Subject: servo motor for our axis kits

Hello,

We sell kits of drive, motor and cables to people who build small mills, routers and robot arms. Our brand is on the box, and a contract maker builds the goods. We now need an AC servo motor with a holding brake and an encoder, 20,000 a year. We aim at 120 dollars ex works.

It must give 730 W: 3.5 N m at 2000 rpm, with 10.5 N m peaks. Our drive supplies 220 V three-phase, 3 A continuous and 9 A peak. It reads 5 V incremental signals, 2500 lines a turn, with commutation signals. Power and encoder need flying leads of at least 400 mm, with our four-pole and fifteen-pole round plugs. The brake cable has an XS12 plug and gives 24 V, less 10 per cent at worst, at up to 1 A.

Many axes are vertical. With the power off, the brake must hold 4 N m even when worn. The drive does the stopping. Users must be able to change worn brake parts without disturbing the motor's bearings.

The machine has an 80 H7 bore and four M6 holes on a 100 mm circle, with screws put in from the motor's side. Couplings need a 16 h6 shaft ending 35 mm from the mounting face, 30 mm of it usable, with a 5 x 5 x 20 key and an M5 end thread. Belts pull 350 N sideways at mid-shaft, and 120 N may act along it. Bearings should last 20,000 hours.

Keep it within 90 mm square and 255 mm behind the mounting face. Connections may reach 70 mm from the axis on one side, not counting our brake plug. Mass is 6.5 kg at most. It works in coolant mist and chips at up to 40 °C, so IP65, and leads will get tugged.

The maker is a general electric-motor factory with machining, presswork, winding, moulding, welding and painting. It buys castings of all kinds, forgings, profiles, sintered and rubber parts, electronics and standard components.

Regards

# The design

## What the axis asks for

At 2000 rpm, 3.5 N m is 733 W. The drive's 3 A and 9 A mean that both torques need about 1.17 N m per ampere.

The belt pulls 35 mm ahead of the front bearing's centre, and the bearings stand 106.5 mm apart. So the front one carries 350 × 141.5 / 106.5 = 465 N and the rear one 115 N.

The brake must hold worn and release hot on 21.6 V. These two pull against each other, so they size it.

## Five choices that set the layout

| Choice | Taken | Rejected, and why |
|---|---|---|
| Winding | 12 teeth, one coil each; insulators 8 mm high | Distributed coils: end turns of about 20 mm add some 24 mm to 229, which leaves only 2 mm of the 255 mm |
| Shell | Extruded aluminium between die castings | One casting: 1.5° of draft over 115 mm opens the bore by 6 mm. Steel of the same section: adds about 1.2 kg |
| Rear bearing | In a plate between motor and brake | In the rear shield: every brake change would draw it off |
| Brake disc | Lined on both faces | One face: needs twice the spring force, 684 N, more than the magnet's estimated pull |
| Encoder | On its own two bearings | Disc straight on the shaft, 84 mm behind the rear bearing: lines are 0.036 mm apart, so small run-out spoils the signal |

From the mounting face back come flange, stator housing, middle plate, brake housing, rear shield and encoder cover.

## Torque from 3 A

Eight poles run in a 51.6 mm bore. The core is 44 mm, the magnets 3.2 mm thick and their glass band 0.2 mm, which leaves a 0.4 mm gap. Each tooth has 48 turns of 0.63 mm wire. I estimate 1.2 N m/A warm, so 3 A gives 3.6 N m. The induced voltage at 2000 rpm is then 1.2 × 209 / √3 = 145 V between lines. Resistance and inductance add to that; whether the drive's 220 V covers 9 A at this speed must be worked out.

Eight poles and twelve teeth cog every 15°. The magnets therefore lie in two rows offset by 7.5°. The rotor lamination's tongue stands half that angle off a pole, so the same sheet turned over makes the second row.

At 4 ohm between lines, copper loss is 3 × 3² × 2 = 54 W cold and about 75 W at 120 °C. The stack is shrunk into the housing, whose grooves shed the heat.

## Shaft and bearings

A 6204 in the flange locates the shaft. Each ring sits between a shoulder and a circlip, so it takes thrust both ways. A 6202 floats in the middle plate under a wave washer. With 120 N of thrust, the 6204's equivalent load is 0.56 × 465 + 2.3 × 120 = 536 N. At a rating of 12.8 kN it lasts (12,800 / 536)³ million turns, over 110,000 hours. The wave washer's preload adds to the thrust; at an estimated 90 N it still leaves over 40,000.

Peak torque in the 16 mm shaft, taken as 13 mm round for the keyway, gives 10,500 / 431 = 24 MPa. The belt adds 115 × 101 / 728 = 16 MPa of bending at the 19.5 mm relief groove. Tripled for notches, both make about 135 MPa against a fatigue limit of some 250, so C45 is ample; the coupling sets the size.

## Holding with the power off

Six springs of 10.6 N/mm, each compressed 5.4 mm, give 342 N. On two linings of 49.5 mm mean diameter, at a friction of 0.30, that holds 2 × 0.30 × 342 × 0.02475 = 5.1 N m. When wear has opened the gap from 0.2 to 0.4 mm, 330 N still holds 4.9 N m.

The coil draws 24 / 41 = 0.59 A. I estimate its pull at 670 N over the new gap and 350 N over the worn one, hot and at 21.6 V. That last margin is thin: the coil needs thicker wire, within the 1 A, or the disc an earlier change.

Three spacers set the gap. They are ground to each measured armature and disc, so no adjuster is needed. The disc floats on a square hub keyed to the shaft.

## Reading the angle

A 44 mm optical encoder sits on the shaft's 1:10 taper. A slit leaf spring stops its body turning but lets it follow run-out. To set the commutation zero, the hub is turned by its flats and drawn tight, and arc slots in the leaf trim the rest.

## Keeping coolant out and leads in

Five O-rings of 1.5 mm cord sit in 1.15 mm gaps, a 23 per cent squeeze. A lip seal guards the shaft, and a gasket and two grommets close the cable entry. Two pairs of ribs squeeze the 6 mm jackets to 4.6 mm, to stop a tug there. The earth core is the longest, so it is strained last.

The winding's tails run in one glass sleeve through middle plate and brake, and end in a socket in the rear shield. The brake has its own XS12 socket.

## Materials and processes

At 20,000 a year, dies pay for themselves. The cost aim rules out housings milled from solid.

| Pieces | Material | Process |
|---|---|---|
| Flange, middle plate, rear shield, encoder cover, encoder body | A380 | Die-cast, fits turned |
| Cable cap | A380 | Die-cast to size |
| Stator and brake housings | 6063-T6 | One profile, cut and bored |
| 304 laminations | M400-50A | Stamped, bonded |
| Shaft; encoder hub | C45; stainless 303 | Turned, ground |
| Brake body | S235 | Turned, milled |
| Armature, fixed plate | DC01 | Stamped, ground |
| Disc carrier; linings | Stainless 304; bakelite-bonded friction compound | Stamped; pressed |
| Brake hub; spacers | Sintered steel; sintered stainless | Sintered, ground |
| Balance rings; encoder leaf | Brass C260; stainless 301 | Stamped |
| Insulators, bobbin, encoder cap | PBT-GF30 V0 | Moulded |
| Socket spacer | PA6-GF30 | Moulded |
| Slot wedges; liners | PBT-GF30 V0; PET film | Extruded; creased |
| Gasket; grommets | NBR | Die-cut; moulded |
| Brake springs; encoder board | Spring steel; FR4 | Coiled; etched |

The machined castings have 1.5° of draft outside, 1.5 to 3° inside, and 0.5 mm of stock on turned faces. The corners are recessed all along the body, so the M6 mounting screws go in straight from behind.

Bearings, seals, circlips, magnets, screws, connectors and the code disc are bought.

## Building it and opening it again

The motor is built up standing on its shaft's output end, so the loose brake parts go in from above. The flange, with its bearing, goes on the rotor. The stator, middle plate, brake, brake housing, shield, encoder and cover follow.

To change a disc, remove cable cap, cover, encoder, shield and brake housing, then three screws. The shield's long screws also hold the middle plate, so it is clamped to the flange meanwhile, and both bearings stay seated; the clamps aren't in the model yet. The armature follows once the hub is off, which doesn't pass through its 18 mm bore. Disc and armature are sold as one set, with three spacers ground to suit them. The encoder's zero is set again.

A pressed-on hub would take about 5 kN by estimate and lock the armature in. So the hub slides on its key and draws off by hand. A circlip holds it against the shaft's shoulder, or it could slide out of the disc and let the axis drop. The key alone turns it, and never bears more than the torque at which the brake slips: 7.6 N m if friction reaches 0.45. At 6.5 mm that is 1,170 N on about 10 mm², or 117 MPa. The sintered steel's grade, still to be chosen, must yield above that.

## Check against the brief

| Target | Verdict |
|---|---|
| 3.5 N m, 730 W | To be tested; 3.6 N m estimated |
| 10.5 N m peak | To be tested; 10.8 N m estimated before saturation, almost no margin: saturation must be worked out, and the stack lengthened if it falls short |
| Hold 4 N m worn | To be tested; 4.9 N m at a friction of 0.30, and 0.25 is enough |
| Release at 21.6 V | To be tested; about 350 against 330 N when worn |
| Brake current 1 A | Met: 0.59 A |
| 2500 lines, commutation signals | Met by the code disc's tracks; the board is to be tested, once its sensor is drawn |
| Machine and coupling fits | Met: pilot 80 h7, 6.6 mm holes on 100 mm; shaft 16 h6, 30 of 35 mm usable, with key and M5 |
| 90 mm square; 70 mm on one side | Met: 87 mm; 60.7 mm to the brake socket |
| 255 mm long | Met: 229 mm |
| 6.5 kg | Met: 5.5 kg, from 5.4 kg of pieces and about 0.1 kg of leads |
| Leads 400 mm | Met: about 480 mm, with four-pole and fifteen-pole plugs |
| Tugged leads | To be tested; jackets squeezed from 6 to 4.6 mm |
| Shaft loads, 20,000 h | Met for the bearings' fatigue; grease and seal to be tested |
| Brake service | Met for disc and armature, as a set with spacers ground to suit; needs a new encoder zero |
| IP65, 40 °C | To be tested; winding estimated at 120 °C; its wire is class F, but the PET slot liners only class B, 130 °C, so they must become class F film |
| 120 dollars | Not costed, which takes a priced parts list; served by the shared profile, die castings, needle-wound teeth and single rotor lamination |

Weak spots still open: the motor's peak torque can drive through the brake, so the buyer must say whether the drive waits for its release; there is no winding temperature sensor, which must be added unless the drive guards the winding; and the balance rings allow only a fine trim, so the rotor's unbalance must be worked out.

design.py (build123d, millimetres) builds the pieces and their assembly, and ends with product, the parts list, where each made piece names the folder of its shop programs. Its other words: bodies: what moves as one, the first standing still; joins: how the copies of a body hold; joints: a tree, each at 0 in the pose drawn; after: joints that move first; flexible: thin and springy; stops: copies that meet at the end of a range; springs: their two ends; cables: drawn only; order: each copy with the way it comes from, and how far; show: about six seconds of the product at work; in_place: wound, tied or threaded where it sits; yearly: how many are made in a year; spec: the ratings, loads, sizes and flows of such a product; drives: what moves each axis. Part 1 of 3:

FILE: design.py
"""AC servo motor with holding brake and encoder: 730 W, 3.5 N m, 2000 rpm.

Round pieces are built along z, which runs from the mounting face to the rear; a name in _AT is a
station on that line. Contours are lists of (diameter, z) or (diameter, z, corner radius).
"""
from functools import cache
from math import cos, hypot, radians, sin, tan

from build123d import *


# ---- Frame
FRAME = 87
ARM = 57  # width between the corner recesses
RECESS_R = 8
CORNER_R = 0.8
PROUD = 0.3  # the castings stand over the extrusion
FLANGE_T, HOUSING_L, PLATE_T, BRAKE_HOUSING_L, SHIELD_T, COVER_L = 10, 115, 7.5, 42.5, 10, 44
HOUSING_AT = FLANGE_T
PLATE_AT = HOUSING_AT + HOUSING_L
BRAKE_HOUSING_AT = PLATE_AT + PLATE_T
SHIELD_AT = BRAKE_HOUSING_AT + BRAKE_HOUSING_L
COVER_AT = SHIELD_AT + SHIELD_T
GROOVES = [(-18, 4.4), (-11.8, 3.8), (11.8, 3.8), (18, 4.4), (24, 4.4)]  # place and width on each face
GROOVE_FLOOR_D, FIN_R = 86, 0.5
LABEL_LAND = 30  # plain width on the cable side
BODY_SCREW = (-23.8, 38.8)  # one of four, in a pinwheel
STOCK, DRAFT, INNER_DRAFT, CAST_R = 0.5, 1.5, 3, 0.5  # of the die castings
POCKET_W, POCKET_DEPTH = 3.4, 7.5  # cored in the castings' corners
LEAD_IN = 0.5

# ---- Spigots, each with an O-ring
EXTRUDED_BORE, SEAT_D, SEAT_DEPTH = 78.5, 81, 5.5
SPIGOT_L, SPIGOT_PLAY, SPIGOT_BORE = 5, 0.04, 75
CORD, RING_GROOVE_W, RING_GROOVE_DEPTH, RING_AT = 1.5, 2, 1.15, 2.4

# ---- Screws: pitch, tap drill, clearance hole (ISO 273)
PITCH = {2: 0.4, 2.5: 0.45, 3: 0.5, 4: 0.7, 5: 0.8, 6: 1, 12: 1}
TAP_DRILL = {2: 1.6, 2.5: 2.05, 3: 2.5, 4: 3.3, 5: 4.2, 6: 5, 12: 11}
CLEAR = {2: 2.4, 2.5: 2.9, 3: 3.4, 4: 4.5}
MOUTH, DRILL_POINT = 0.4, 140

# ---- Front flange: 90ST mounting face, pilot 80 h7, four holes on PCD 100
FLANGE_CUT, MOUNT_PCD, MOUNT_HOLE = 7.5, 100, 6.6
NOTCH_W, NOTCH_DEPTH = 9, 5
PILOT_D, PILOT_H, PILOT_BORE = 79.985, 3, 75.5
FLANGE_WEB, RIB_W = (3, 6.2), 3
POCKET_R, POCKET_ARC = 43.5, (132, 156)
SEAL, SEAL_AT, SEAL_BOSS_D, SEAL_STOP_D = (18, 35, 7), -2, 43, 31  # DIN 3760; the stop passes the spread circlip's 28.4
FRONT_BEARING, FRONT_BEARING_AT = (20, 47, 14), 8  # 6204
BALL, RACE_PLAY = 0.15, 0.01  # a ball's radius as a share of outside less bore, and its play in the race
FRONT_BOSS_D, FRONT_BOSS_END, FRONT_RELIEF_D = 54, 26, 40
BORE_CLIP = (49.5, 1.85, 1.75, 4.4, 6.4)  # DIN 472: groove, its width; the clip's thickness, back and lugs
SHAFT_CLIP = (19, 1.3, 1.2, 2.6, 4)  # DIN 471
FRONT_THREAD, REAR_THREAD = 12.5, 11  # depths in the stator housing

# ---- Stator: 12 teeth, 48 turns of 0.63 wire on each; 4 ohm between lines, 1.2 N m/A with the magnets at 100 C
SHEET, SHEETS, STACK_AT = 0.5, 152, 35
STACK_L = SHEET * SHEETS
STATOR_D, STATOR_BORE, SHRINK = 80, 51.6, 0.1  # the hot housing gives up 0.055 of the shrink
TEETH, TOOTH_W, TOOTH_FROM, TOOTH_TO = 12, 7, 27.3, 35
SLOT_MOUTH, TIP_T, SLOT_R, STACK_NOTCH_D = 2.6, 0.8, 0.3, 2
LINER_T, LINER_OVER, LINER_LIP, LINER_R = 0.35, 1.5, 2.4, 0.3
WEDGE_W, WEDGE_BACK, WEDGE_WEB, WEDGE_TO, WEDGE_OVER = 4.8, 27.9, 0.8, 35.6, 4
INSULATOR_D, INSULATOR_H, INSULATOR_ARM_H, FENCE_LIP = 76, 8, 2.5, 1.7
COIL_BUILD = (3, 4.6)  # at the tooth's tip and root

# ---- Rotor: 8 poles in two offset rows
POLES, SKEW, CORE_D = 8, 7.5, 44
POLE_RIB_W, POLE_RIB_H, TONGUE_R = 1, 0.6, 11.2
MAGNET_T, MAGNET_EDGE, MAGNET_ARC, BAND_T = 3.2, 1.3, 42, 0.2
BALANCE_D, BALANCE_T, BALANCE_HOLES, BALANCE_HOLE, BALANCE_PCD = 48, 3, 12, 3, 37
BALANCE_BORE = 25.97  # 0.06 tight on the core's seat

# ---- Shaft: output 16 h6 x 35, key DIN 6885 A 5 x 5 x 20, end thread M5
SHAFT_OUT, OUTPUT_D, OUTPUT_L, END_THREAD = 35, 15.995, 30, 15
COLLAR_D, CORE_SEAT_D, NECK_D, HUB_SEAT_D, WAIST_D = 28, 26, 19.4, 13, 14.8
BEARING_TIGHT, CORE_TIGHT, HUB_LOOSE = 0.01, 0.03, 0.01  # the brake hub draws off by hand
HUB_CLIP, HUB_CLIP_LAND = (12.4, 1.1, 1, 2, 3.4), 1.2  # DIN 471; the land behind its groove, with the shaft's edge
KEY_W, KEYWAY_DEPTH, OUTPUT_KEY_L, OUTPUT_KEY_AT, HUB_KEY_L = 5, 3, 20, -22, 10
KEYWAY_W, CORE_KEYWAY_DEPTH = 4.98, 2
TAPER_D, TAPER_L, TAPER_AT, TAPER, TAPER_THREAD = 9, 10, 191, 0.1, 8
RELIEF_W, RELIEF_DEPTH, SHAFT_EDGE = 1.3, 0.25, 0.3

# ---- Middle plate: it carries the rear bearing on its front and the brake on its back
PLATE_WEB, PLATE_BORE, PLATE_BOSS_D, PLATE_BOSS_L = (3.5, 6.5), 24, 9, 8
REAR_BEARING, REAR_BOSS_D, WAVE_H, FLOAT_PLAY = (15, 35, 11), 42.5, 1.5, 0.02  # 6202
REAR_BEARING_AT = PLATE_AT + PLATE_WEB[0] - WAVE_H - REAR_BEARING[2]

# ---- Brake: spring applied, 24 V; 342 N on two faces hold 5.1 N m at the linings' least friction of 0.30
BRAKE_D, BRAKE_L, BRAKE_BORE, BRAKE_PCD, SPRING_PCD = 74, 29, 16.5, 64, 65
COIL_POCKET = (34, 56, 23.5)
BOBBIN_WALL, BOBBIN_CHEEK, POTTING = 1.1, 1.2, 0.3
AIR_GAP, ARMATURE_T, CARRIER_T, LINING_T, FIXED_PLATE_T = 0.2, 5.6, 2, 1.5, 2.4
DISC_D, LINING_BORE, ARMATURE_BORE, FIXED_PLATE_BORE = 55, 44, 18, 42
HUB_L, HUB_FLATS, HUB_CORNER_R, HUB_PLAY, HUB_KEYWAY, HUB_CLEAR = 12, 26, 3.5, 0.2, 8.8, 0.7
SPACER_D, SPACER_BORE, GUIDE_PLAY, GUIDE_ANGLES = 7.2, 4.2, 0.3, (105, 225, 345)
SPRING_D, SPRING_WIRE, SPRING_COILS, SPRING_FREE, SPRING_POCKET, SPRING_ASIDE = 6, 1.1, 12, 23.6, (6.4, 18), 22
WIRE_WAY, WIRE_NOTCH = (6, 20), (9, 28)  # on the cable side: width and length in the body; width and floor radius in the plates
BRAKE_HEADER, BRAKE_HEADER_R, BRAKE_HEADER_SUNK, BRAKE_PLUG_L = (4.5, 5.9, 17), 32, 6, 4
BRAKE_AT = PLATE_AT + PLATE_WEB[1]
POLE_AT = BRAKE_AT + BRAKE_L
ARMATURE_AT = POLE_AT + AIR_GAP
DISC_AT = ARMATURE_AT + ARMATURE_T
FIXED_PLATE_AT = DISC_AT + CARRIER_T + 2 * LINING_T
HUB_AT = DISC_AT + HUB_CLEAR
SPACER_L = FIXED_PLATE_AT - POLE_AT
SPRING_FITTED = SPRING_POCKET[1] + AIR_GAP

# ---- Phase tails: one sleeve takes them through the middle plate and the brake, to a socket in the rear shield
TAIL_D, TAIL_PITCH, SLEEVE_R, SLEEVE, SLEEVE_OVER = 1.6, 3, 32.5, (4, 5.4), 3
SLEEVE_SEAT, SLEEVE_HOLE, SLEEVE_NOTCH_W = 5.3, 5.8, 6.4
PHASE_SOCKET_R, PHASE_SLOT, PHASE_SOCKET_W, PHASE_SOCKET_WALL, PHASE_SOCKET_L, PHASE_PLUG_L = 26, (14.4, 6.6, 2), 6.2, 0.8, 8, 5
LATCH_T, LATCH_W, LATCH_BARB = 0.7, 2.4, 0.5

# ---- Rear shield
SHIELD_WEB, SHIELD_BORE = (7, 10), 12
COUNTERBORE = (7.5, 4.5)
SHIELD_POCKETS = [(-16.5, 40), (-39.2, 24.6), (-39.6, 18.4)]  # of one corner
COVER_THREAD = 6
POST_R, POST_W, ENCODER_ANGLES, EARTH_ANGLE, POST_THREAD = 26.2, 7, (135, 315), 200, 5.5
LUG_T, LUG_REACH, EARTH_WASHER = 0.8, 6, (4.3, 8, 0.5)

# ---- Encoder cover and cable cap
FOOT, FOOT_ARM, FOOT_T, FOOT_RECESS_R = 76.6, 51.4, 6.5, 8
COVER_D, COVER_EDGE_R, COVER_SCREW = 72, 1, (21.3, 34.7)
COVER_SEAT_D, COVER_END_T, COVER_SPIGOT_BORE = 67, 2.5, 61.4
PAD_W, LOCK_WASHER = 35, (3.1, 6.2, 0.8)
CAP_AT, CAP_L, CAP_W, CAP_H, CAP_EAVES, CAP_RIDGE_W, CAP_DRAFT = 206.5, 27, 34, 12.4, 8.4, 14, 2
KNOCKOUT = (16.4, 6.5, 1.6)  # width, height, depth
CAP_SCREW, CAP_SEAT_H, CAP_COUNTERBORE, PAD_THREAD, CAP_WASHER = (9, 12.5), 6.3, 6.2, 5.3, (3.2, 6, 0.4)
CHANNEL_W, CHANNEL_H, WINDOW, LEAD_MOUTH = 15.4, 10.2, (1.5, 10), 6.4
GROMMET_W, GROMMET_L, GROMMET_X, SQUEEZE = 8.5, 5.5, -8.8, 0.4  # the rubber round each lead gives about a fifth
JAW_X, JAW_T, JAW_W, JAW_GAP, JACKET_X = (-4.6, -0.6), 2.2, 14, 4.6, 3  # the cord grip squeezes both jackets from 6 to 4.6
GASKET_T, GASKET_SET, CAP_FOOT_D = 1, 0.8, 5.4
LEAD_D, LEAD_H = 6, 6.4
SOCKET_AT, SOCKET_D, SOCKET_L, SOCKET_SPACER_D, SOCKET_SPACER_L = 155, 15, 10.5, 16, 7
SOCKET_THREAD, SOCKET_TAIL = 12, SOCKET_SPACER_L + 3.8  # XS12 socket, M12 x 1
PLUG_D, PLUG_L = 21, 48

# ---- Encoder: 2500 lines
ENCODER_D, ENCODER_WALL, ENCODER_H, ENCODER_WEB = 44, 2, 16.3, (8.7, 11.2)
ENCODER_BEARING, ENCODER_SHOULDER, ENCODER_BOSS_D, ENCODER_BORE = (12, 21, 5), 1.2, 24.4, 18
LEAF_T, LEAF_BORE, LEAF_SCREW_R, LEAF_STAND, LEAF_FOOT_D, LEAF_THREAD = 0.3, 14, 15.5, 1, 5.5, 5.5
LEAF_BEAM_W, LEAF_SLIT_W, LEAF_HORN_W, LEAF_STEM_W = 0.8, 3.3, 3, 5
LEAF_EAR_W, LEAF_SLOT_W, LEAF_ADJUST = 7.2, 3.2, 12  # degrees each way
CODE_DISC, TRACK_R, SENSOR_H, SENSOR_GAP = (12, 33, 1), 14.5, 0.9, 0.3
ENCODER_HUB_L, DISC_SEAT_D, DISC_SEAT_T, HUB_NECK_D, HUB_NECK_FLATS = 29.5, 20, 1.5, 10, (8, 3)
JACK_THREAD, JACK_THREAD_L, JACK_CLEAR_D = 6, 9.5, 7
LAMP, LAMP_SEAT, LAMP_FLOOR, LAMP_BOSS, LAMP_HOLE = (4.7, 5.4, 5.5), 5.45, 7.9, (8, 6.7), 3.4  # TO-46: can, flange, height over the lens
LAMP_WIRE_HOLE, LAMP_WIRE_AT, LAMP_SLEEVE = 2.5, (16, -7), (1.6, 2.6, 4.5)
BOARD_T, BOARD_BORE, BOARD_SCREW_R, BOARD_HOLE, BOARD_POST_D, BOARD_THREAD = 1.6, 11, 19.3, 2.2, 4.6, 5
HEADER_X, HEADER = -14, (4.1, 22, 4.3)  # JST GH, 15 ways: depth, width, height
ENCODER_CAP_H, ENCODER_CAP_WALL, ENCODER_CAP_SEAT = 8, 1.2, 2
LEAF_AT = COVER_AT + SPIGOT_L
ENCODER_AT = LEAF_AT + LEAF_T + LEAF_STAND
BOARD_AT = ENCODER_AT + ENCODER_H
CODE_DISC_AT = BOARD_AT - SENSOR_H - SENSOR_GAP - CODE_DISC[2]

UP = (Align.CENTER, Align.CENTER, Align.MIN)
DOWN = (Align.CENTER, Align.CENTER, Align.MAX)


# ======================================================================== shared sketches and features
def polar(radius, angle):
    return radius * cos(radians(angle)), radius * sin(radians(angle))


def pinwheel(x, y):
    return [(x, y), (-y, x), (-x, -y), (y, -x)]


def lean(height, angle=INNER_DRAFT):
    """What a diameter gains over a drafted wall."""
    return 2 * height * tan(radians(angle))


def half_section(contour):
    with BuildSketch(Plane.XZ) as section:
        Polygon(*[(d / 2, z) for d, z, *_ in contour], align=None)
        for d, z, *radius in contour:
            if radius:
                fillet(section.vertices().sort_by_distance((d / 2, z, 0))[0], radius[0])
    return section.sketch


def outside_of(contour):
    """What the lathe takes off outside a contour that starts at the free end."""
    beyond = contour[0][1] + (2 if contour[0][1] > contour[-1][1] else -2)
    return half_section([(contour[0][0], beyond), *contour, (2 * FRAME, contour[-1][1]), (2 * FRAME, beyond)])


def inside_of(contour):
    """What the lathe takes out of a bore whose contour starts at its mouth."""
    beyond = contour[0][1] + (2 if contour[0][1] > contour[-1][1] else -2)
    return half_section([(contour[0][0], beyond), *contour, (0, contour[-1][1]), (0, beyond)])


def band(inner, outer, z0, z1):
    return half_section([(inner, z0), (outer, z0), (outer, z1), (inner, z1)])


def cross_outline(width, arm, recess_r, z=0):
    """A square with its four corners recessed for the mounting screws."""
    with BuildSketch(Plane.XY.offset(z)) as cross:
        Rectangle(width, arm)
        Rectangle(arm, width)
        fillet(cross.vertices().sort_by_distance((0, 0, 0))[:4], recess_r)
        fillet(cross.vertices().sort_by_distance((0, 0, 0))[-8:], CORNER_R)
    return cross.sketch


def spigot(seat_d, bore, face, way):
    """Turned end, lead-in, spigot and joint face; way is +1 if it points to the rear."""
    d, end = seat_d - SPIGOT_PLAY, face + way * SPIGOT_L
    return [(bore, end), (d - 2 * LEAD_IN, end), (d, end - way * LEAD_IN), (d, face)]


def ring_groove(seat_d, face, way):
    """Root diameter and both flanks of a spigot's O-ring groove."""
    middle = face + way * RING_AT
    return seat_d - 2 * RING_GROOVE_DEPTH, middle - RING_GROOVE_W / 2, middle + RING_GROOVE_W / 2


def ring_groove_section(seat_d, face, way):
    root, z0, z1 = ring_groove(seat_d, face, way)
    return band(root, seat_d + 1, z0, z1)


def seat(d, face, way, depth=SEAT_DEPTH):
    """A bored seat with a shallow lead-in for the O-ring; way is +1 if it runs to the rear."""
    return [(d + 0.7, face), (d, face + way * 0.8), (d, face + way * depth)]


def drill_depth(size, thread_depth):
    return thread_depth + 1.6 * PITCH[size]


def point_length(d):
    return d / 2 / tan(radians(DRILL_POINT / 2))


@cache
def tapped_hole(size, depth, mouth=MOUTH):
    """A blind thread that runs down from the origin, with its countersink and drill point."""
    core, floor = TAP_DRILL[size], drill_depth(size, depth)
    with BuildPart() as hole:
        revolve(half_section([(0, 0), (size + mouth, 0), (size, -mouth / 2), (size, -depth), (core, -depth),
                              (core, -floor), (0, -floor - point_length(core))]))
    return hole.part


def inside_corners(part):
    """The sharp hollow edges of a casting or moulding."""
    sides = {}
    for face in part.faces():
        for edge in face.edges():
            normal = face.normal_at(edge.position_at(0.5))
            sides.setdefault(edge, []).append((normal, normal.cross(edge.tangent_at(0.5))))
    return [edge for edge, faces in sides.items() if faces[0][1].dot(faces[-1][0]) > 0.4]


@cache
def cored_hole(d, depth):
    """What a die's pin leaves, from the origin down."""
    with BuildPart() as hole:
        Cone((d - lean(depth)) / 2, d / 2, depth, align=DOWN)
    return hole.part


def ribs(angles, inner_r, outer_r, z, width=RIB_W):
    with BuildSketch(Plane.XY.offset(z)) as plan:
        for angle in angles:
            with Locations(polar((inner_r + outer_r) / 2, angle)):
                Rectangle(outer_r - inner_r, width, rotation=angle)
    return plan.sketch


# ======================================================================== front flange
MOUNT_HOLES = [polar(MOUNT_PCD / 2, 45 + 90 * k) for k in range(4)]
BODY_SCREWS = pinwheel(*BODY_SCREW)
FRONT_BEARING_END = FRONT_BEARING_AT + FRONT_BEARING[2]
FLANGE_PILOT = [(PILOT_BORE - 2, -PILOT_H), (PILOT_D - 2 * LEAD_IN, -PILOT_H), (PILOT_D, LEAD_IN - PILOT_H), (PILOT_D, 0)]
FLANGE_SEAL_SEAT = [(SEAL[1] + 0.6, SEAL_AT), (SEAL[1], SEAL_AT + 0.8), (SEAL[1], SEAL_AT + SEAL[2]), (SEAL_STOP_D, SEAL_AT + SEAL[2])]
FLANGE_SPIGOT = spigot(SEAT_D, SPIGOT_BORE - 2, FLANGE_T, 1)
FLANGE_BEARING_SEAT = [(FRONT_BEARING[1] + 2 * LEAD_IN, FRONT_BOSS_END), (FRONT_BEARING[1], FRONT_BOSS_END - LEAD_IN),
                       (FRONT_BEARING[1], FRONT_BEARING_AT), (FRONT_RELIEF_D, FRONT_BEARING_AT)]
FLANGE_CLIP_GROOVE = (BORE_CLIP[0], FRONT_BEARING_END, FRONT_BEARING_END + BORE_CLIP[1])


@cache
def cast_flange():
    parting, (web_front, web_rear) = FLANGE_T + STOCK, FLANGE_WEB
    nose, spigot_end = -PILOT_H - STOCK, FLANGE_T + SPIGOT_L + STOCK
    with BuildPart() as flange:
        with BuildSketch(Plane.XY.offset(parting)) as outline:
            Rectangle(FRAME, FRAME)
            chamfer(outline.vertices(), FLANGE_CUT)
            fillet(outline.vertices(), 2)
        extrude(amount=-parting - STOCK, taper=DRAFT)
        Cylinder(EXTRUDED_BORE / 2, 4 * FLANGE_T, mode=Mode.SUBTRACT)
        # Pilot ring, web, seal boss, bearing boss and spigot
        revolve(half_section([
            (SEAL_STOP_D, SEAL_AT + SEAL[2] - STOCK), (SEAL[1] - 1.3, SEAL_AT + SEAL[2] - STOCK), (SEAL[1] - 0.7, SEAL_AT),
            (SEAL_BOSS_D, SEAL_AT, 0.5), (SEAL_BOSS_D + lean(web_front - SEAL_AT), web_front, 1),
            (PILOT_BORE - lean(web_front - nose), web_front, 1), (PILOT_BORE, nose), (PILOT_D + 0.7, nose), (PILOT_D + 1, -STOCK),
            (PILOT_D + 1, 1), (SEAT_D + 1, 1), (SEAT_D + 1, parting), (SEAT_D + 0.7, spigot_end), (SPIGOT_BORE, spigot_end),
            (SPIGOT_BORE - lean(spigot_end - web_rear), web_rear, 1), (FRONT_BOSS_D + lean(FRONT_BOSS_END - web_rear, 2), web_rear, 1.5),
            (FRONT_BOSS_D, FRONT_BOSS_END, 0.5), (FRONT_BEARING[1] - 0.6, FRONT_BOSS_END), (FRONT_BEARING[1] - 1.6, FRONT_BEARING_AT + STOCK),
            (FRONT_RELIEF_D, FRONT_BEARING_AT + STOCK), (FRONT_RELIEF_D - 0.4, web_rear, 0.8), (SEAL_STOP_D, web_rear)]))
        # Ribs in the pilot's recess and round the bearing boss
        extrude(ribs(range(45, 360, 90), SEAL_BOSS_D / 2 - 1, PILOT_BORE / 2 + 1, web_front + STOCK), amount=-web_front - 1, taper=INNER_DRAFT)
        extrude(ribs(range(0, 360, 45), FRONT_BOSS_D / 2 - 1, SPIGOT_BORE / 2 + 1, web_rear - STOCK), amount=7, taper=INNER_DRAFT)
        # Open notches for the heads of the body screws
        with BuildSketch(Plane.XY.offset(NOTCH_DEPTH)):
            for k, (x, y) in enumerate(BODY_SCREWS):
                with Locations(Location((x, y), 90 * k) * Pos(0, NOTCH_W / 2)):
                    SlotCenterToCenter(NOTCH_W, NOTCH_W - STOCK, rotation=90)
        extrude(amount=-NOTCH_DEPTH - STOCK, taper=-INNER_DRAFT, mode=Mode.SUBTRACT)
        # Cored leads of the mounting holes
        with Locations(*[(x, y, -STOCK) for x, y in MOUNT_HOLES]):
            Cone(MOUNT_HOLE / 2 - 0.25, MOUNT_HOLE / 2 - 0.75, parting + STOCK, align=UP, mode=Mode.SUBTRACT)
        # Pockets in the mounting face that keep the corners from sinking
        with BuildSketch(Plane.XY.offset(-STOCK)):
            with PolarLocations(0, 4):
                SlotArc(Edge.make_circle(POCKET_R, start_angle=POCKET_ARC[0], end_angle=POCKET_ARC[1]), POCKET_W)
        extrude(amount=POCKET_DEPTH, dir=(0, 0, 1), taper=INNER_DRAFT, mode=Mode.SUBTRACT)
        fillet(inside_corners(flange.part), CAST_R)
    return flange.part


def make_front_flange():
    with BuildPart() as flange:
        add(cast_flange())
        for cut in (outside_of(FLANGE_PILOT), inside_of(FLANGE_SEAL_SEAT), outside_of(FLANGE_SPIGOT), inside_of(FLANGE_BEARING_SEAT),
                    ring_groove_section(SEAT_D, FLANGE_T, 1), band(FRONT_RELIEF_D, *FLANGE_CLIP_GROOVE)):
            revolve(cut, mode=Mode.SUBTRACT)
        with Locations(*MOUNT_HOLES):
            Hole(MOUNT_HOLE / 2)
        with Locations(*BODY_SCREWS):
            Hole(CLEAR[4] / 2)
    return flange.part


# ======================================================================== extruded housings
EXTRUDED = FRAME - 2 * PROUD
STATOR_SEAT_D = STATOR_D - SHRINK
HOUSING_FRONT_SEAT = [*seat(SEAT_D, 0, 1), (EXTRUDED_BORE, SEAT_DEPTH)]
HOUSING_REAR_SEAT = [*seat(SEAT_D, HOUSING_L, -1), (STATOR_SEAT_D, HOUSING_L - SEAT_DEPTH - 1.5),
                     (STATOR_SEAT_D, STACK_AT - HOUSING_AT), (EXTRUDED_BORE, STACK_AT - HOUSING_AT)]
BRAKE_HOUSING_REAR_SEAT = [*seat(SEAT_D, BRAKE_HOUSING_L, -1), (EXTRUDED_BORE, BRAKE_HOUSING_L - SEAT_DEPTH)]


@cache
def housing_profile():
    """The extrusion of both housings: cooling grooves down to an even wall round the bore."""
    with BuildSketch() as grooves:
        for side in range(4):
            for place, width in GROOVES:
                if side != 1 or abs(place) > LABEL_LAND / 2:
                    with Locations(Rot(0, 0, 90 * side) * Pos(place, EXTRUDED / 2)):
                        Rectangle(width, ARM / 2 - RECESS_R)
        Circle(GROOVE_FLOOR_D / 2, mode=Mode.SUBTRACT)
    with BuildSketch() as profile:
        add(cross_outline(EXTRUDED, ARM - 2 * PROUD, RECESS_R))
        add(grooves.sketch, mode=Mode.SUBTRACT)
        fillet(profile.vertices(Select.LAST), FIN_R)
        Circle(EXTRUDED_BORE / 2, mode=Mode.SUBTRACT)
    return profile.sketch


def make_stator_housing():
    with BuildPart() as housing:
        extrude(housing_profile(), amount=HOUSING_L)
        revolve(inside_of(HOUSING_FRONT_SEAT), mode=Mode.SUBTRACT)
        revolve(inside_of(HOUSING_REAR_SEAT), mode=Mode.SUBTRACT)
        with Locations(*[Pos(x, y) * Rot(180, 0, 0) for x, y in BODY_SCREWS]):
            add(tapped_hole(4, FRONT_THREAD), mode=Mode.SUBTRACT)
        with Locations(*[(x, y, HOUSING_L) for x, y in BODY_SCREWS]):
            add(tapped_hole(4, REAR_THREAD), mode=Mode.SUBTRACT)
    return housing.part


def make_brake_housing():
    with BuildPart() as housing:
        extrude(housing_profile(), amount=BRAKE_HOUSING_L)
        revolve(inside_of(HOUSING_FRONT_SEAT), mode=Mode.SUBTRACT)
        revolve(inside_of(BRAKE_HOUSING_REAR_SEAT), mode=Mode.SUBTRACT)
        with Locations(*BODY_SCREWS):
            Hole(CLEAR[4] / 2)
        with BuildSketch(Plane.YZ):
            with Locations((0, SOCKET_AT - BRAKE_HOUSING_AT)):
                Circle(SOCKET_THREAD / 2)
        extrude(amount=-FRAME, mode=Mode.SUBTRACT)
    return housing.part


# ======================================================================== middle plate
GUIDES = [polar(BRAKE_PCD / 2, angle) for angle in GUIDE_ANGLES]
SLEEVE_PLACE = (0, -SLEEVE_R)
REAR_SEAT_D, PLATE_NOSE = REAR_BEARING[1] + FLOAT_PLAY, REAR_BEARING_AT - LEAD_IN - PLATE_AT
PLATE_FRONT_SPIGOT = spigot(SEAT_D, SPIGOT_BORE - 2, 0, -1)
PLATE_REAR_SPIGOT = spigot(SEAT_D, BRAKE_D - 3, PLATE_T, 1)
PLATE_BEARING_SEAT = [(REAR_SEAT_D + 2 * LEAD_IN, PLATE_NOSE), (REAR_SEAT_D, PLATE_NOSE + LEAD_IN), (REAR_SEAT_D, PLATE_WEB[0]), (PLATE_BORE, PLATE_WEB[0])]
PLATE_BRAKE_SEAT = [*seat(BRAKE_D + SPIGOT_PLAY, PLATE_T + SPIGOT_L, -1, PLATE_T + SPIGOT_L - PLATE_WEB[1]), (PLATE_BORE, PLATE_WEB[1])]


@cache
def cast_middle_plate():
    """Closes the motor with its rear bearing before the brake goes on, and keeps the brake's dust from the winding."""
    parting, web_front, web_rear = PLATE_T + STOCK, PLATE_WEB[0], PLATE_WEB[1] + STOCK
    front, rear, boss_end = -SPIGOT_L - STOCK, PLATE_T + SPIGOT_L + STOCK, PLATE_WEB[1] - PLATE_BOSS_L
    with BuildPart() as plate:
        extrude(cross_outline(FRAME, ARM, RECESS_R - PROUD, parting), amount=-parting - STOCK, taper=DRAFT)
        Cylinder(EXTRUDED_BORE / 2, 4 * PLATE_T, mode=Mode.SUBTRACT)
        # Bearing boss, web and both spigots
        revolve(half_section([
            (PLATE_BORE, web_front - STOCK), (REAR_BEARING[1] - 1.5, web_front - STOCK), (REAR_BEARING[1] - 0.6, PLATE_NOSE), (REAR_BOSS_D, PLATE_NOSE),
            (REAR_BOSS_D + lean(web_front - PLATE_NOSE, 2), web_front, 0.8), (SPIGOT_BORE - lean(web_front - front), web_front, 0.8),
            (SPIGOT_BORE, front), (SEAT_D + 0.7, front), (SEAT_D + 1, -STOCK), (SEAT_D + 1, parting), (SEAT_D + 0.7, rear), (BRAKE_D - 0.6, rear),
            (BRAKE_D - 0.6 - lean(rear - web_rear), web_rear, 0.8), (PLATE_BORE + 0.5, web_rear)]))
        # Three bosses for the brake's screws, ribbed to the bearing boss and the rim
        extrude(ribs(GUIDE_ANGLES, REAR_BOSS_D / 2 - 1, BRAKE_PCD / 2, web_front + STOCK), amount=boss_end - web_front + 1, taper=2)
        with BuildSketch(Plane.XY.offset(web_front + STOCK)):
            with PolarLocations(BRAKE_PCD / 2 + 5, len(GUIDES), GUIDE_ANGLES[0]):
                SlotCenterToCenter(10, PLATE_BOSS_D)
            Circle(EXTRUDED_BORE / 2, mode=Mode.INTERSECT)
        extrude(amount=boss_end - web_front - STOCK, taper=INNER_DRAFT)
        fillet(inside_corners(plate.part), CAST_R)
    return plate.part


def make_middle_plate():
    with BuildPart() as plate:
        add(cast_middle_plate())
        for cut in (outside_of(PLATE_FRONT_SPIGOT), outside_of(PLATE_REAR_SPIGOT), inside_of(PLATE_BEARING_SEAT), inside_of(PLATE_BRAKE_SEAT),
                    ring_groove_section(SEAT_D, 0, -1), ring_groove_section(SEAT_D, PLATE_T, 1)):
            revolve(cut, mode=Mode.SUBTRACT)
        with Locations(*BODY_SCREWS):
            Hole(CLEAR[4] / 2)
        with Locations(SLEEVE_PLACE):
            Hole(SLEEVE_SEAT / 2)
        with Locations(*[(x, y, PLATE_WEB[1]) for x, y in GUIDES]):
            add(tapped_hole(4, PLATE_BOSS_L), mode=Mode.SUBTRACT)
    return plate.part


# ======================================================================== rear shield
ENCODER_SCREWS = [polar(POST_R, angle) for angle in ENCODER_ANGLES]
EARTH_SCREW = polar(POST_R, EARTH_ANGLE)
COVER_SCREWS = pinwheel(*COVER_SCREW)
SHIELD_FRONT = spigot(SEAT_D, SPIGOT_BORE - 2, 0, -1)
SHIELD_REAR = spigot(COVER_SEAT_D, 2 * POST_R - POST_W - 4, SHIELD_T, 1)


@cache
def cast_rear_shield():
    parting, (web_front, web_rear) = SHIELD_T + STOCK, SHIELD_WEB
    front, rear = -SPIGOT_L - STOCK, SHIELD_T + SPIGOT_L + STOCK
    with BuildPart() as shield:
        extrude(cross_outline(FRAME, ARM, RECESS_R - PROUD, parting), amount=-parting - STOCK, taper=DRAFT)
        Cylinder(EXTRUDED_BORE / 2, 4 * SHIELD_T, mode=Mode.SUBTRACT)
        # Web and both spigots
        revolve(half_section([
            (SHIELD_BORE, web_front), (SPIGOT_BORE + 0.4 - lean(web_front - front), web_front, 1),
            (SPIGOT_BORE + 0.4, front), (SEAT_D + 0.7, front), (SEAT_D + 1, -STOCK), (SEAT_D + 1, parting), (COVER_SEAT_D + 1, parting),
            (COVER_SEAT_D + 0.7, rear), (COVER_SPIGOT_BORE, rear), (COVER_SPIGOT_BORE - lean(rear - web_rear), web_rear), (SHIELD_BORE + 0.5, web_rear)]))
        # Posts for the encoder's leaf and the earth lug
        with BuildSketch(Plane.XY.offset(web_rear - STOCK)):
            for angle in (*ENCODER_ANGLES, EARTH_ANGLE):
                with Locations(polar(POST_R + 1, angle)):
                    SlotCenterToCenter(2, POST_W + 1, rotation=angle)
        extrude(amount=rear - web_rear + STOCK, taper=INNER_DRAFT)
        with BuildSketch(Plane.XY.offset(web_front)):  # the phase socket's slot
            with Locations((0, -PHASE_SOCKET_R)):
                RectangleRounded(*PHASE_SLOT)
        extrude(amount=web_rear - web_front, mode=Mode.SUBTRACT)
        # Cored leads of the counterbores, and pockets in the other corners
        with Locations(*[(x, y, parting) for x, y in BODY_SCREWS]):
            add(cored_hole(COUNTERBORE[0] - STOCK, COUNTERBORE[1]), mode=Mode.SUBTRACT)
            add(cored_hole(CLEAR[4] - STOCK, SHIELD_T - 1), mode=Mode.SUBTRACT)
        with Locations(*[Pos(x, y, -STOCK) * Rot(180, 0, 0) for pocket in SHIELD_POCKETS for x, y in pinwheel(*pocket)]):
            add(cored_hole(POCKET_W, POCKET_DEPTH), mode=Mode.SUBTRACT)
        fillet(inside_corners(shield.part), CAST_R)
    return shield.part


def make_rear_shield():
    with BuildPart() as shield:
        add(cast_rear_shield())
        for cut in (outside_of(SHIELD_FRONT), outside_of(SHIELD_REAR),
                    ring_groove_section(SEAT_D, 0, -1), ring_groove_section(COVER_SEAT_D, SHIELD_T, 1)):
            revolve(cut, mode=Mode.SUBTRACT)
        with Locations(*[(x, y, SHIELD_T) for x, y in BODY_SCREWS]):
            CounterBoreHole(CLEAR[4] / 2, COUNTERBORE[0] / 2, COUNTERBORE[1])
        with Locations(*[(x, y, SHIELD_T) for x, y in COVER_SCREWS]):
            add(tapped_hole(3, COVER_THREAD), mode=Mode.SUBTRACT)
        with Locations(*[(x, y, SHIELD_T + SPIGOT_L) for x, y in ENCODER_SCREWS]):
            add(tapped_hole(3, POST_THREAD), mode=Mode.SUBTRACT)
        with Locations((*EARTH_SCREW, SHIELD_T + SPIGOT_L)):
            add(tapped_hole(4, SHIELD_T), mode=Mode.SUBTRACT)
    return shield.part


# ======================================================================== encoder cover and cable entry
COVER_SEAT = [*seat(COVER_SEAT_D, 0, 1), (COVER_SEAT_D - 2, SEAT_DEPTH)]
CAP_SCREWS = [(i * CAP_SCREW[0], j * CAP_SCREW[1]) for i, j in ((-1, -1), (1, -1), (1, 1), (-1, 1))]
PAD = Plane((-FOOT / 2, 0, CAP_AT - COVER_AT), x_dir=(0, 0, 1), z_dir=(-1, 0, 0))  # the cap's seat on the cover
COVER_ROOM = [(0, -STOCK), (COVER_SEAT_D - 0.7, -STOCK), (COVER_SEAT_D - 0.7 - lean(COVER_L - COVER_END_T, DRAFT), COVER_L - COVER_END_T, 1.5),
              (0, COVER_L - COVER_END_T)]


def cable_window(plane=Plane.XY, start=WINDOW[0], radius=2):
    with BuildSketch(plane) as window:
        with Locations(((start + WINDOW[1]) / 2, 0)):
            RectangleRounded(WINDOW[1] - start, CHANNEL_W, radius)
    return window.sketch


@cache
def grip_jaws(height, width):
    """Two ribs across both leads. Those on the cover's pad and those in the cap are drawn together by the cap's screws: the cord grip."""
    with BuildPart() as jaws:
        with BuildSketch():
            with Locations(*[(x, 0) for x in JAW_X]):
                RectangleRounded(JAW_T, width, 0.8)
        extrude(amount=height, taper=CAP_DRAFT)
        fillet(jaws.edges().group_by(Axis.Z)[-1], CAST_R)
    return jaws.part


@cache
def cast_encoder_cover():
    with BuildPart() as cover:
        with BuildSketch(Plane.XY.offset(FOOT_T - 1)):
            Circle(COVER_D / 2)
            with Locations((-FOOT / 4 - 2, 0)):
                Rectangle(FOOT / 2 + 4, PAD_W + lean(COVER_L - FOOT_T, DRAFT) / 2)
        extrude(amount=COVER_L - FOOT_T + 1, taper=DRAFT)
        fillet(cover.edges().group_by(Axis.Z)[-1].filter_by(GeomType.CIRCLE), COVER_EDGE_R)
        extrude(cross_outline(FOOT + 0.4, FOOT_ARM + 0.4, FOOT_RECESS_R, -STOCK), amount=FOOT_T + STOCK, taper=DRAFT)
        split(bisect_by=PAD, keep=Keep.BOTTOM)
        revolve(half_section(COVER_ROOM), mode=Mode.SUBTRACT)
        extrude(cable_window(PAD), amount=-10, taper=INNER_DRAFT, mode=Mode.SUBTRACT)
        with Locations(PAD):
            add(grip_jaws(GASKET_SET + LEAD_H - JAW_GAP / 2, JAW_W))
        fillet(inside_corners(cover.part), CAST_R)
    return cover.part


def make_encoder_cover():
    with BuildPart() as cover:
        add(cast_encoder_cover())
        split(bisect_by=Plane.XY, keep=Keep.TOP)
        revolve(inside_of(COVER_SEAT), mode=Mode.SUBTRACT)
        with Locations(*COVER_SCREWS):
            Hole(CLEAR[3] / 2)
        with Locations(*[PAD.location * Pos(x, y) for x, y in CAP_SCREWS]):
            add(tapped_hole(3, PAD_THREAD), mode=Mode.SUBTRACT)
    return cover.part


def knockout():
    """The thin place in the cap's rear wall, which is opened to lead the cables out backward."""
    width, height, depth = KNOCKOUT
    with BuildPart() as recess:
        with BuildSketch():
            with Locations((CAP_L / 2 - depth + 2, 0)):
                Rectangle(4, width)
        extrude(amount=height, taper=CAP_DRAFT)
    return recess.part


def cap_channel():
    """The way of the leads under the cap: a mouth for each in the wall that holds the grommets in, their chamber, and the cord grip's channel."""
    with BuildPart() as channel:
        for x0, x1, width in ((GROMMET_X, WINDOW[1], CHANNEL_W), (GROMMET_X - GROMMET_L / 2, GROMMET_X + GROMMET_L / 2, 2 * GROMMET_W)):
            with BuildSketch():
                with Locations(((x0 + x1) / 2, 0)):
                    RectangleRounded(x1 - x0 + 0.4, width + 0.4, 1)
            extrude(amount=CHANNEL_H, taper=CAP_DRAFT)
        with BuildSketch(Plane.YZ.offset(GROMMET_X)):
            with Locations(*[(side * GROMMET_W / 2, 0) for side in (-1, 1)]):
                Trapezoid(LEAD_MOUTH + lean(LEAD_H, CAP_DRAFT), LEAD_H, 90 - CAP_DRAFT, align=(Align.CENTER, Align.MIN))
                with Locations((0, LEAD_H)):
                    Circle(LEAD_MOUTH / 2)
        extrude(amount=-CAP_L / 2)
        with Locations(Pos(0, 0, CHANNEL_H) * Rot(180, 0, 0)):
            add(grip_jaws(CHANNEL_H - LEAD_H - JAW_GAP / 2, CAP_W), mode=Mode.SUBTRACT)
    return channel.part


@cache
def cast_cable_cap():
    with BuildPart() as cap:
        with BuildSketch():
            RectangleRounded(CAP_L, CAP_W, 1)
        extrude(amount=CAP_H, taper=CAP_DRAFT)
        with BuildSketch(Plane.YZ):
            Polygon((-CAP_W / 2, 0), (CAP_W / 2, 0), (CAP_W / 2, CAP_EAVES), (CAP_RIDGE_W / 2, CAP_H),
                    (-CAP_RIDGE_W / 2, CAP_H), (-CAP_W / 2, CAP_EAVES), align=None)
        extrude(amount=CAP_L, both=True, mode=Mode.INTERSECT)
        add(cap_channel(), mode=Mode.SUBTRACT)
        add(knockout(), mode=Mode.SUBTRACT)
        fillet(inside_corners(cap.part), CAST_R)
        with Locations(*[(x, y, CAP_SEAT_H) for x, y in CAP_SCREWS]):
            Cone(CAP_COUNTERBORE / 2, (CAP_COUNTERBORE + lean(CAP_H - CAP_SEAT_H)) / 2, CAP_H - CAP_SEAT_H, align=UP, mode=Mode.SUBTRACT)
        # Feet that stop the screws at the gasket's set
        with Locations(*[(x, y, -GASKET_SET) for x, y in CAP_SCREWS]):
            Cone(CAP_FOOT_D / 2, (CAP_FOOT_D + lean(GASKET_SET)) / 2, GASKET_SET, align=UP)
            Cone(CLEAR[3] / 2, (CLEAR[3] + lean(CAP_SEAT_H + GASKET_SET, 2)) / 2, CAP_SEAT_H + GASKET_SET, align=UP, mode=Mode.SUBTRACT)
    return cap.part


def make_cable_cap():
    return cast_cable_cap()


def make_cap_gasket():
    with BuildPart() as gasket:
        with BuildSketch():
            RectangleRounded(CAP_L, CAP_W, 1)
            add(cable_window(start=JAW_X[0] - JAW_T / 2 - CAST_R, radius=1), mode=Mode.SUBTRACT)
            with Locations(*CAP_SCREWS):
                Circle(CAP_FOOT_D / 2 + 0.15, mode=Mode.SUBTRACT)
        extrude(amount=GASKET_T)
    return gasket.part


def make_cable_grommet():
    """A block that the cap squeezes round one lead; the lead's axis is z."""
    with BuildPart() as grommet:
        with BuildSketch():
            with Locations((LEAD_H - (CHANNEL_H + SQUEEZE) / 2, 0)):
                RectangleRounded(CHANNEL_H + SQUEEZE, GROMMET_W + SQUEEZE, 0.5)
            Circle((LEAD_D - SQUEEZE) / 2, mode=Mode.SUBTRACT)
        extrude(amount=GROMMET_L / 2, both=True)
    return grommet.part


def make_socket_spacer():
    with BuildPart() as spacer:
        revolve(half_section([(SOCKET_THREAD + 0.2, 0), (SOCKET_SPACER_D, 0), (SOCKET_SPACER_D - lean(SOCKET_SPACER_L, 1), SOCKET_SPACER_L),
                              (SOCKET_THREAD + 0.2 - lean(SOCKET_SPACER_L, 0.6), SOCKET_SPACER_L)]))
    return spacer.part


# ======================================================================== stator
TOOTH_PITCH = 360 / TEETH


def slot_corners():
    """One side of the slot that lies on +x: mouth, under the tip, along the tooth, middle of the floor."""
    beside = [Vector(u, TOOTH_W / 2).rotate(Axis.Z, -TOOTH_PITCH / 2) for u in (TOOTH_FROM, TOOTH_TO)]
    return [(STATOR_BORE / 2 - 1, -SLOT_MOUTH / 2), (STATOR_BORE / 2 + TIP_T, -SLOT_MOUTH / 2),
            *[(p.X, p.Y) for p in beside], (TOOTH_TO / cos(radians(TOOTH_PITCH / 2)), 0)]


def slot_outline():
    side = slot_corners()
    with BuildSketch() as slot:
        Polygon(*side, *[(x, -y) for x, y in side[-2::-1]], align=None)
        fillet(slot.vertices().sort_by(Axis.X)[4:], SLOT_R)
    return slot.sketch


def make_stator_lamination():
    with BuildPart() as lamination:
        with BuildSketch():
            Circle(STATOR_D / 2)
            Circle(STATOR_BORE / 2, mode=Mode.SUBTRACT)
            with PolarLocations(0, TEETH, TOOTH_PITCH / 2):
                add(slot_outline(), mode=Mode.SUBTRACT)
            with PolarLocations(STATOR_D / 2, 3):  # for the stacking pins
                Circle(STACK_NOTCH_D / 2, mode=Mode.SUBTRACT)
        extrude(amount=SHEET)
    return lamination.part


def under_tip(length):
    """A point under the tooth's tip, so far from its shoulder toward the slot's mouth."""
    _, tip, shoulder, *_ = [Vector(p) for p in slot_corners()]
    return shoulder + (tip - shoulder).normalized() * length


def liner_path():
    """The liner's outer face, from lip to lip."""
    *_, shoulder, root, floor = [Vector(p) for p in slot_corners()]
    side = [under_tip(LINER_LIP), shoulder, root]
    return [(p.X, p.Y) for p in (*side, floor)] + [(p.X, -p.Y) for p in side[::-1]]


def make_slot_liner():
    with BuildPart() as liner:
        with BuildSketch():
            with BuildLine():
                FilletPolyline(*liner_path(), radius=LINER_R + LINER_T)
                offset(amount=LINER_T, side=Side.LEFT)
            make_face()
        extrude(amount=STACK_L + 2 * LINER_OVER, dir=(0, 0, 1))
    return liner.part


def make_slot_wedge():
    """Its head lies on the liner's lips and shuts the slot's mouth; its web parts the two phases that share the slot."""
    way = (under_tip(1) - under_tip(0)).normalized()
    lip = under_tip(LINER_LIP) + way.rotate(Axis.Z, -90) * LINER_T
    edge = lip - way * (WEDGE_W / 2 + lip.Y) / way.Y
    side = [(lip.X, lip.Y), (edge.X, edge.Y), (WEDGE_BACK, edge.Y), (WEDGE_BACK, -WEDGE_WEB / 2), (WEDGE_TO, -WEDGE_WEB / 2)]
    with BuildPart() as wedge:
        with BuildSketch():
            Polygon(*side, *[(x, -y) for x, y in side[::-1]], align=None)
        extrude(amount=STACK_L + 2 * WEDGE_OVER)
    return wedge.part


def make_end_insulator():
    tip, arm_from = under_tip(FENCE_LIP).rotate(Axis.Z, TOOTH_PITCH / 2), (STATOR_BORE / 2 + TOOTH_FROM) / 2
    side = [(STATOR_BORE / 2 - 1, -tip.Y), (tip.X, -tip.Y), (TOOTH_FROM, -TOOTH_W / 2)]
    with BuildPart() as tooth:
        with BuildSketch(Plane.YZ.offset(arm_from)) as arm:
            Rectangle(TOOTH_W, INSULATOR_ARM_H, align=(Align.CENTER, Align.MIN))
            fillet(arm.vertices().group_by(Axis.Y)[-1], 1)
        extrude(amount=TOOTH_TO - arm_from + 0.5)
        with BuildSketch():  # the fence follows the tooth's tip and keeps the end turns out of the bore
            Polygon(*side, *[(x, -y) for x, y in side[::-1]], align=None)
            Circle(STATOR_BORE / 2, mode=Mode.SUBTRACT)
        extrude(amount=INSULATOR_H, taper=0.6)
    with BuildPart() as insulator:
        with BuildSketch():
            Circle(INSULATOR_D / 2)
        extrude(amount=INSULATOR_H, taper=0.6)
        with BuildSketch():
            RegularPolygon(TOOTH_TO, TEETH, major_radius=False, rotation=TOOTH_PITCH / 2)
        extrude(amount=INSULATOR_H, taper=-0.6, mode=Mode.SUBTRACT)
        with PolarLocations(0, TEETH):
            add(tooth.part)
    return insulator.part


def make_stator_coil():
    """The turns on the tooth that lies on +x, about the middle of the stack."""
    width, length = TOOTH_W + 2 * LINER_T, STACK_L + 2 * INSULATOR_ARM_H
    with BuildPart() as coil:
        for radius, build in zip((TOOTH_FROM + LINER_T + 0.15, TOOTH_TO - LINER_T - LINER_R), COIL_BUILD):
            with BuildSketch(Plane.YZ.offset(radius)):
                RectangleRounded(width + 2 * build, length + 2 * build, build + 1)
        loft(ruled=True)
        with BuildSketch(Plane.YZ):
            RectangleRounded(width, length, 1)
        extrude(amount=STATOR_D, mode=Mode.SUBTRACT)
    return coil.part


# ======================================================================== shaft and rotor
CORE_AT, CORE_END = STACK_AT - BALANCE_T, STACK_AT + STACK_L + BALANCE_T + LEAD_IN
TAPER_END = TAPER_AT + TAPER_L
# Each step from the front: diameter, from, to, ground
SHAFT_FRONT = [(OUTPUT_D, -SHAFT_OUT, OUTPUT_L - SHAFT_OUT, True), (SEAL[0], OUTPUT_L - SHAFT_OUT, SEAL_AT + SEAL[2] + 0.2, True),
               (FRONT_BEARING[0] + BEARING_TIGHT, SEAL_AT + SEAL[2] + 0.2, FRONT_BEARING_END, True), (COLLAR_D, FRONT_BEARING_END, CORE_AT, False)]
HUB_CLIP_AT = HUB_AT + HUB_L
REAR_SEAT_TO, HUB_SEAT_TO = REAR_BEARING_AT + REAR_BEARING[2] + LEAD_IN, HUB_CLIP_AT + HUB_CLIP[1] + HUB_CLIP_LAND
SHAFT_REAR = [(CORE_SEAT_D + CORE_TIGHT, CORE_AT, CORE_END, True), (NECK_D, CORE_END, REAR_BEARING_AT, False),
              (REAR_BEARING[0] + BEARING_TIGHT, REAR_BEARING_AT, REAR_SEAT_TO, True), (WAIST_D, REAR_SEAT_TO, HUB_AT, False),
              (HUB_SEAT_D - HUB_LOOSE, HUB_AT, HUB_SEAT_TO, True), (TAPER_D, HUB_SEAT_TO, TAPER_AT, False)]
# Grooves: root diameter, from, to
FRONT_GROOVES = [(SHAFT_CLIP[0], FRONT_BEARING_AT - SHAFT_CLIP[1], FRONT_BEARING_AT),
                 (FRONT_BEARING[0] - 2 * RELIEF_DEPTH, FRONT_BEARING_END - RELIEF_W, FRONT_BEARING_END)]

REAR_GROOVES = [(HUB_CLIP[0], HUB_CLIP_AT, HUB_CLIP_AT + HUB_CLIP[1]),
                *[(d - 2 * RELIEF_DEPTH, z, z + RELIEF_W) for d, z in ((HUB_SEAT_D, HUB_AT), (REAR_BEARING[0], REAR_BEARING_AT), (CORE_SEAT_D, CORE_AT))]]
# Keyways, all on +y: floor, from, to
KEYWAYS = [(round(OUTPUT_D) / 2 - KEYWAY_DEPTH, OUTPUT_KEY_AT - OUTPUT_KEY_L / 2, OUTPUT_KEY_AT + OUTPUT_KEY_L / 2),
           (CORE_SEAT_D / 2 - CORE_KEYWAY_DEPTH, STACK_AT - KEY_W / 2, CORE_END + KEY_W),
           (HUB_SEAT_D / 2 - KEYWAY_DEPTH, HUB_AT + (HUB_L - HUB_KEY_L) / 2, HUB_AT + (HUB_L + HUB_KEY_L) / 2)]


def shaft_contours(stock=0):
    """The front and the rear half, each from its free end to the collar; stock is left on ground diameters."""
    front, rear = [], [(TAPER_D - TAPER * TAPER_L + stock, TAPER_END)]
    for d, z0, z1, ground in SHAFT_FRONT:
        more = stock * ground
        front += [(d - 2 * SHAFT_EDGE, z0), (d + more, z0 + SHAFT_EDGE + more / 2), (d + more, z1)]
    rear += [(TAPER_D + stock, TAPER_AT), (TAPER_D + stock, SHAFT_REAR[-1][1])]
    for d, z0, z1, ground in SHAFT_REAR[-2::-1]:
        more = stock * ground
        start = max(d - 2 * SHAFT_EDGE, rear[-1][0])
        rear += [(start, z1), (d + more, z1 - (d + more - start) / 2), (d + more, z0)]
    return front, list(dict.fromkeys(rear))


def make_shaft():
    front, rear = shaft_contours()
    with BuildPart() as shaft:
        revolve(half_section([(0, -SHAFT_OUT), *front, *rear[::-1], (0, TAPER_END)]))
        for root, z0, z1 in FRONT_GROOVES + REAR_GROOVES:
            revolve(band(root, root + 3, z0, z1), mode=Mode.SUBTRACT)
        for floor, z0, z1 in KEYWAYS:
            with BuildSketch(Plane.ZX.offset(floor)):
                with Locations(((z0 + z1) / 2, 0)):
                    SlotOverall(z1 - z0, KEYWAY_W)
            extrude(amount=KEY_W, mode=Mode.SUBTRACT)
        with Locations(Pos(0, 0, -SHAFT_OUT) * Rot(180, 0, 0)):
            add(tapped_hole(5, END_THREAD, 2), mode=Mode.SUBTRACT)
        with Locations((0, 0, TAPER_END)):
            add(tapped_hole(4, TAPER_THREAD, 1), mode=Mode.SUBTRACT)
    return shaft.part


def make_rotor_lamination():
    """The tongue stands half the skew off a pole, so a lamination that is turned over gives the second row."""
    with BuildPart() as lamination:
        with BuildSketch():
            Circle(CORE_D / 2)
            with PolarLocations(CORE_D / 2, POLES, (360 / POLES + SKEW) / 2):
                RectangleRounded(2 * POLE_RIB_H, POLE_RIB_W, 0.25)
            Circle(CORE_SEAT_D / 2, mode=Mode.SUBTRACT)
            with Locations((0, TONGUE_R + 2)):
                RectangleRounded(KEY_W - 0.1, 4, 0.3)
        extrude(amount=SHEET)
    return lamination.part


def make_balance_ring():
    """Closes the rotor stack; its holes take the balancing putty."""
    with BuildPart() as ring:
        Cylinder(BALANCE_D / 2, BALANCE_T, align=UP)
        Hole(BALANCE_BORE / 2)
        with PolarLocations(BALANCE_PCD / 2, BALANCE_HOLES):
            Hole(BALANCE_HOLE / 2)
    return ring.part


def make_magnet():
    inner, half = CORE_D / 2, MAGNET_ARC / 2
    with BuildPart() as magnet:
        with BuildSketch():
            with BuildLine():
                ThreePointArc(polar(inner + MAGNET_EDGE, -half), (inner + MAGNET_T, 0), polar(inner + MAGNET_EDGE, half))
                Line(polar(inner + MAGNET_EDGE, half), polar(inner, half))
                ThreePointArc(polar(inner, half), (inner, 0), polar(inner, -half))
                Line(polar(inner, -half), polar(inner + MAGNET_EDGE, -half))
            make_face()
        extrude(amount=STACK_L / 2, dir=(0, 0, 1))
    return magnet.part


def make_magnet_band():
    return make_ring(CORE_D + 2 * MAGNET_T, CORE_D + 2 * (MAGNET_T + BAND_T), STACK_L)


# ======================================================================== brake
SPRINGS = [polar(SPRING_PCD / 2, angle + side * SPRING_ASIDE) for angle in GUIDE_ANGLES for side in (-1, 1)]
BOBBIN = (COIL_POCKET[0] + POTTING, COIL_POCKET[1] - POTTING, COIL_POCKET[2] - 0.5)
POCKET_FLOOR, WIRE_WAY_FLOOR = BRAKE_L - COIL_POCKET[2], COIL_POCKET[1] / 2 - 1
CABLE_NOTCHES = [(180, WIRE_NOTCH[0], WIRE_NOTCH[1] + WIRE_NOTCH[0] / 2), (270, SLEEVE_NOTCH_W, SLEEVE_R)]


def make_brake_body():
    """Its back lies in the middle plate's seat. The wire way is open to the pole face, so the coil goes in with its leads on."""
    inner, outer, _ = COIL_POCKET
    with BuildPart() as body:
        revolve(half_section([(BRAKE_BORE, 0), (BRAKE_D - 2 * LEAD_IN, 0), (BRAKE_D, LEAD_IN), (BRAKE_D, BRAKE_L - LEAD_IN), (BRAKE_D - 2 * LEAD_IN, BRAKE_L),
                              (outer, BRAKE_L), (outer, POCKET_FLOOR), (inner, POCKET_FLOOR), (inner, BRAKE_L), (BRAKE_BORE, BRAKE_L)]))
        with Locations(*[(x, y, BRAKE_L) for x, y in SPRINGS]):
            Cylinder(SPRING_POCKET[0] / 2, SPRING_POCKET[1], align=DOWN, mode=Mode.SUBTRACT)
        with Locations(*GUIDES):
            Hole(CLEAR[4] / 2)
        with Locations(SLEEVE_PLACE):
            Hole(SLEEVE_HOLE / 2)
        with BuildSketch(Plane.YZ.offset(-WIRE_WAY_FLOOR)):
            with Locations((0, BRAKE_L)):
                SlotOverall(2 * WIRE_WAY[1], WIRE_WAY[0], rotation=90)
        extrude(amount=-BRAKE_D, mode=Mode.SUBTRACT)
    return body.part


def make_brake_bobbin():
    bore, outer, length = BOBBIN
    with BuildPart() as bobbin:
        Cylinder(outer / 2, length, align=UP)
        with BuildSketch(Plane.XZ):  # the cheeks thin away from the mould's parting
            with Locations((0, length / 2)):
                Rectangle(outer + 2, length - 2 * BOBBIN_CHEEK)
        extrude(amount=outer / 2 + 1, both=True, taper=-0.6, mode=Mode.SUBTRACT)
        Cylinder(bore / 2 + BOBBIN_WALL, length, align=UP)
        Cone(bore / 2, (bore + lean(length, 0.6)) / 2, length, align=UP, mode=Mode.SUBTRACT)
    return bobbin.part


def make_brake_coil():
    """1300 turns of 0.315 wire, 41 ohm. At 120 C and 21.6 V it pulls 670 N over the new gap, and lifts the springs until the linings have worn it to 0.4."""
    bore, outer, length = BOBBIN
    return make_ring(bore + 2 * BOBBIN_WALL, outer - 0.4, length - 2 * BOBBIN_CHEEK)


def brake_plate_outline(bore, notches):
    """A ring with open notches, each (angle, width, radius to the centre of its round end)."""
    with BuildSketch() as plate:
        Circle(BRAKE_D / 2)
        for angle, width, radius in notches:
            with Locations(polar(radius + 5, angle)):
                SlotCenterToCenter(10, width, rotation=angle, mode=Mode.SUBTRACT)
        fillet(plate.vertices().filter_by(lambda v: hypot(v.X, v.Y) > BRAKE_D / 2 - 0.01 and abs(v.Y) > 1), 1.5)
        Circle(bore / 2, mode=Mode.SUBTRACT)
    return plate.sketch


def make_armature():
    guides = [(angle, SPACER_D + GUIDE_PLAY, BRAKE_PCD / 2) for angle in GUIDE_ANGLES]
    with BuildPart() as armature:
        extrude(brake_plate_outline(ARMATURE_BORE, guides + CABLE_NOTCHES), amount=ARMATURE_T)
    return armature.part


def make_fixed_plate():
    with BuildPart() as plate:
        extrude(brake_plate_outline(FIXED_PLATE_BORE, CABLE_NOTCHES), amount=FIXED_PLATE_T)
        with Locations(*GUIDES):
            Hole(CLEAR[4] / 2)
    return plate.part


def make_disc_carrier():
    with BuildPart() as carrier:
        with BuildSketch():
            Circle(DISC_D / 2)
            RectangleRounded(HUB_FLATS + HUB_PLAY, HUB_FLATS + HUB_PLAY, HUB_CORNER_R - 0.5, rotation=45, mode=Mode.SUBTRACT)
        extrude(amount=CARRIER_T)
    return carrier.part


def make_brake_lining():
    return make_ring(LINING_BORE, DISC_D, LINING_T)


def hub_outline(z=0, less=0):
    with BuildSketch(Plane.XY.offset(z)) as outline:
        RectangleRounded(HUB_FLATS - 2 * less, HUB_FLATS - 2 * less, HUB_CORNER_R - less, rotation=45)
    return outline.sketch


def hub_blank():
    """The square, with a lead-in for the disc that ends in a land."""
    with BuildPart() as blank:
        extrude(hub_outline(), amount=HUB_L - LEAD_IN)
        extrude(hub_outline(HUB_L - LEAD_IN, 0.15), amount=LEAD_IN, taper=45)
    return blank.part
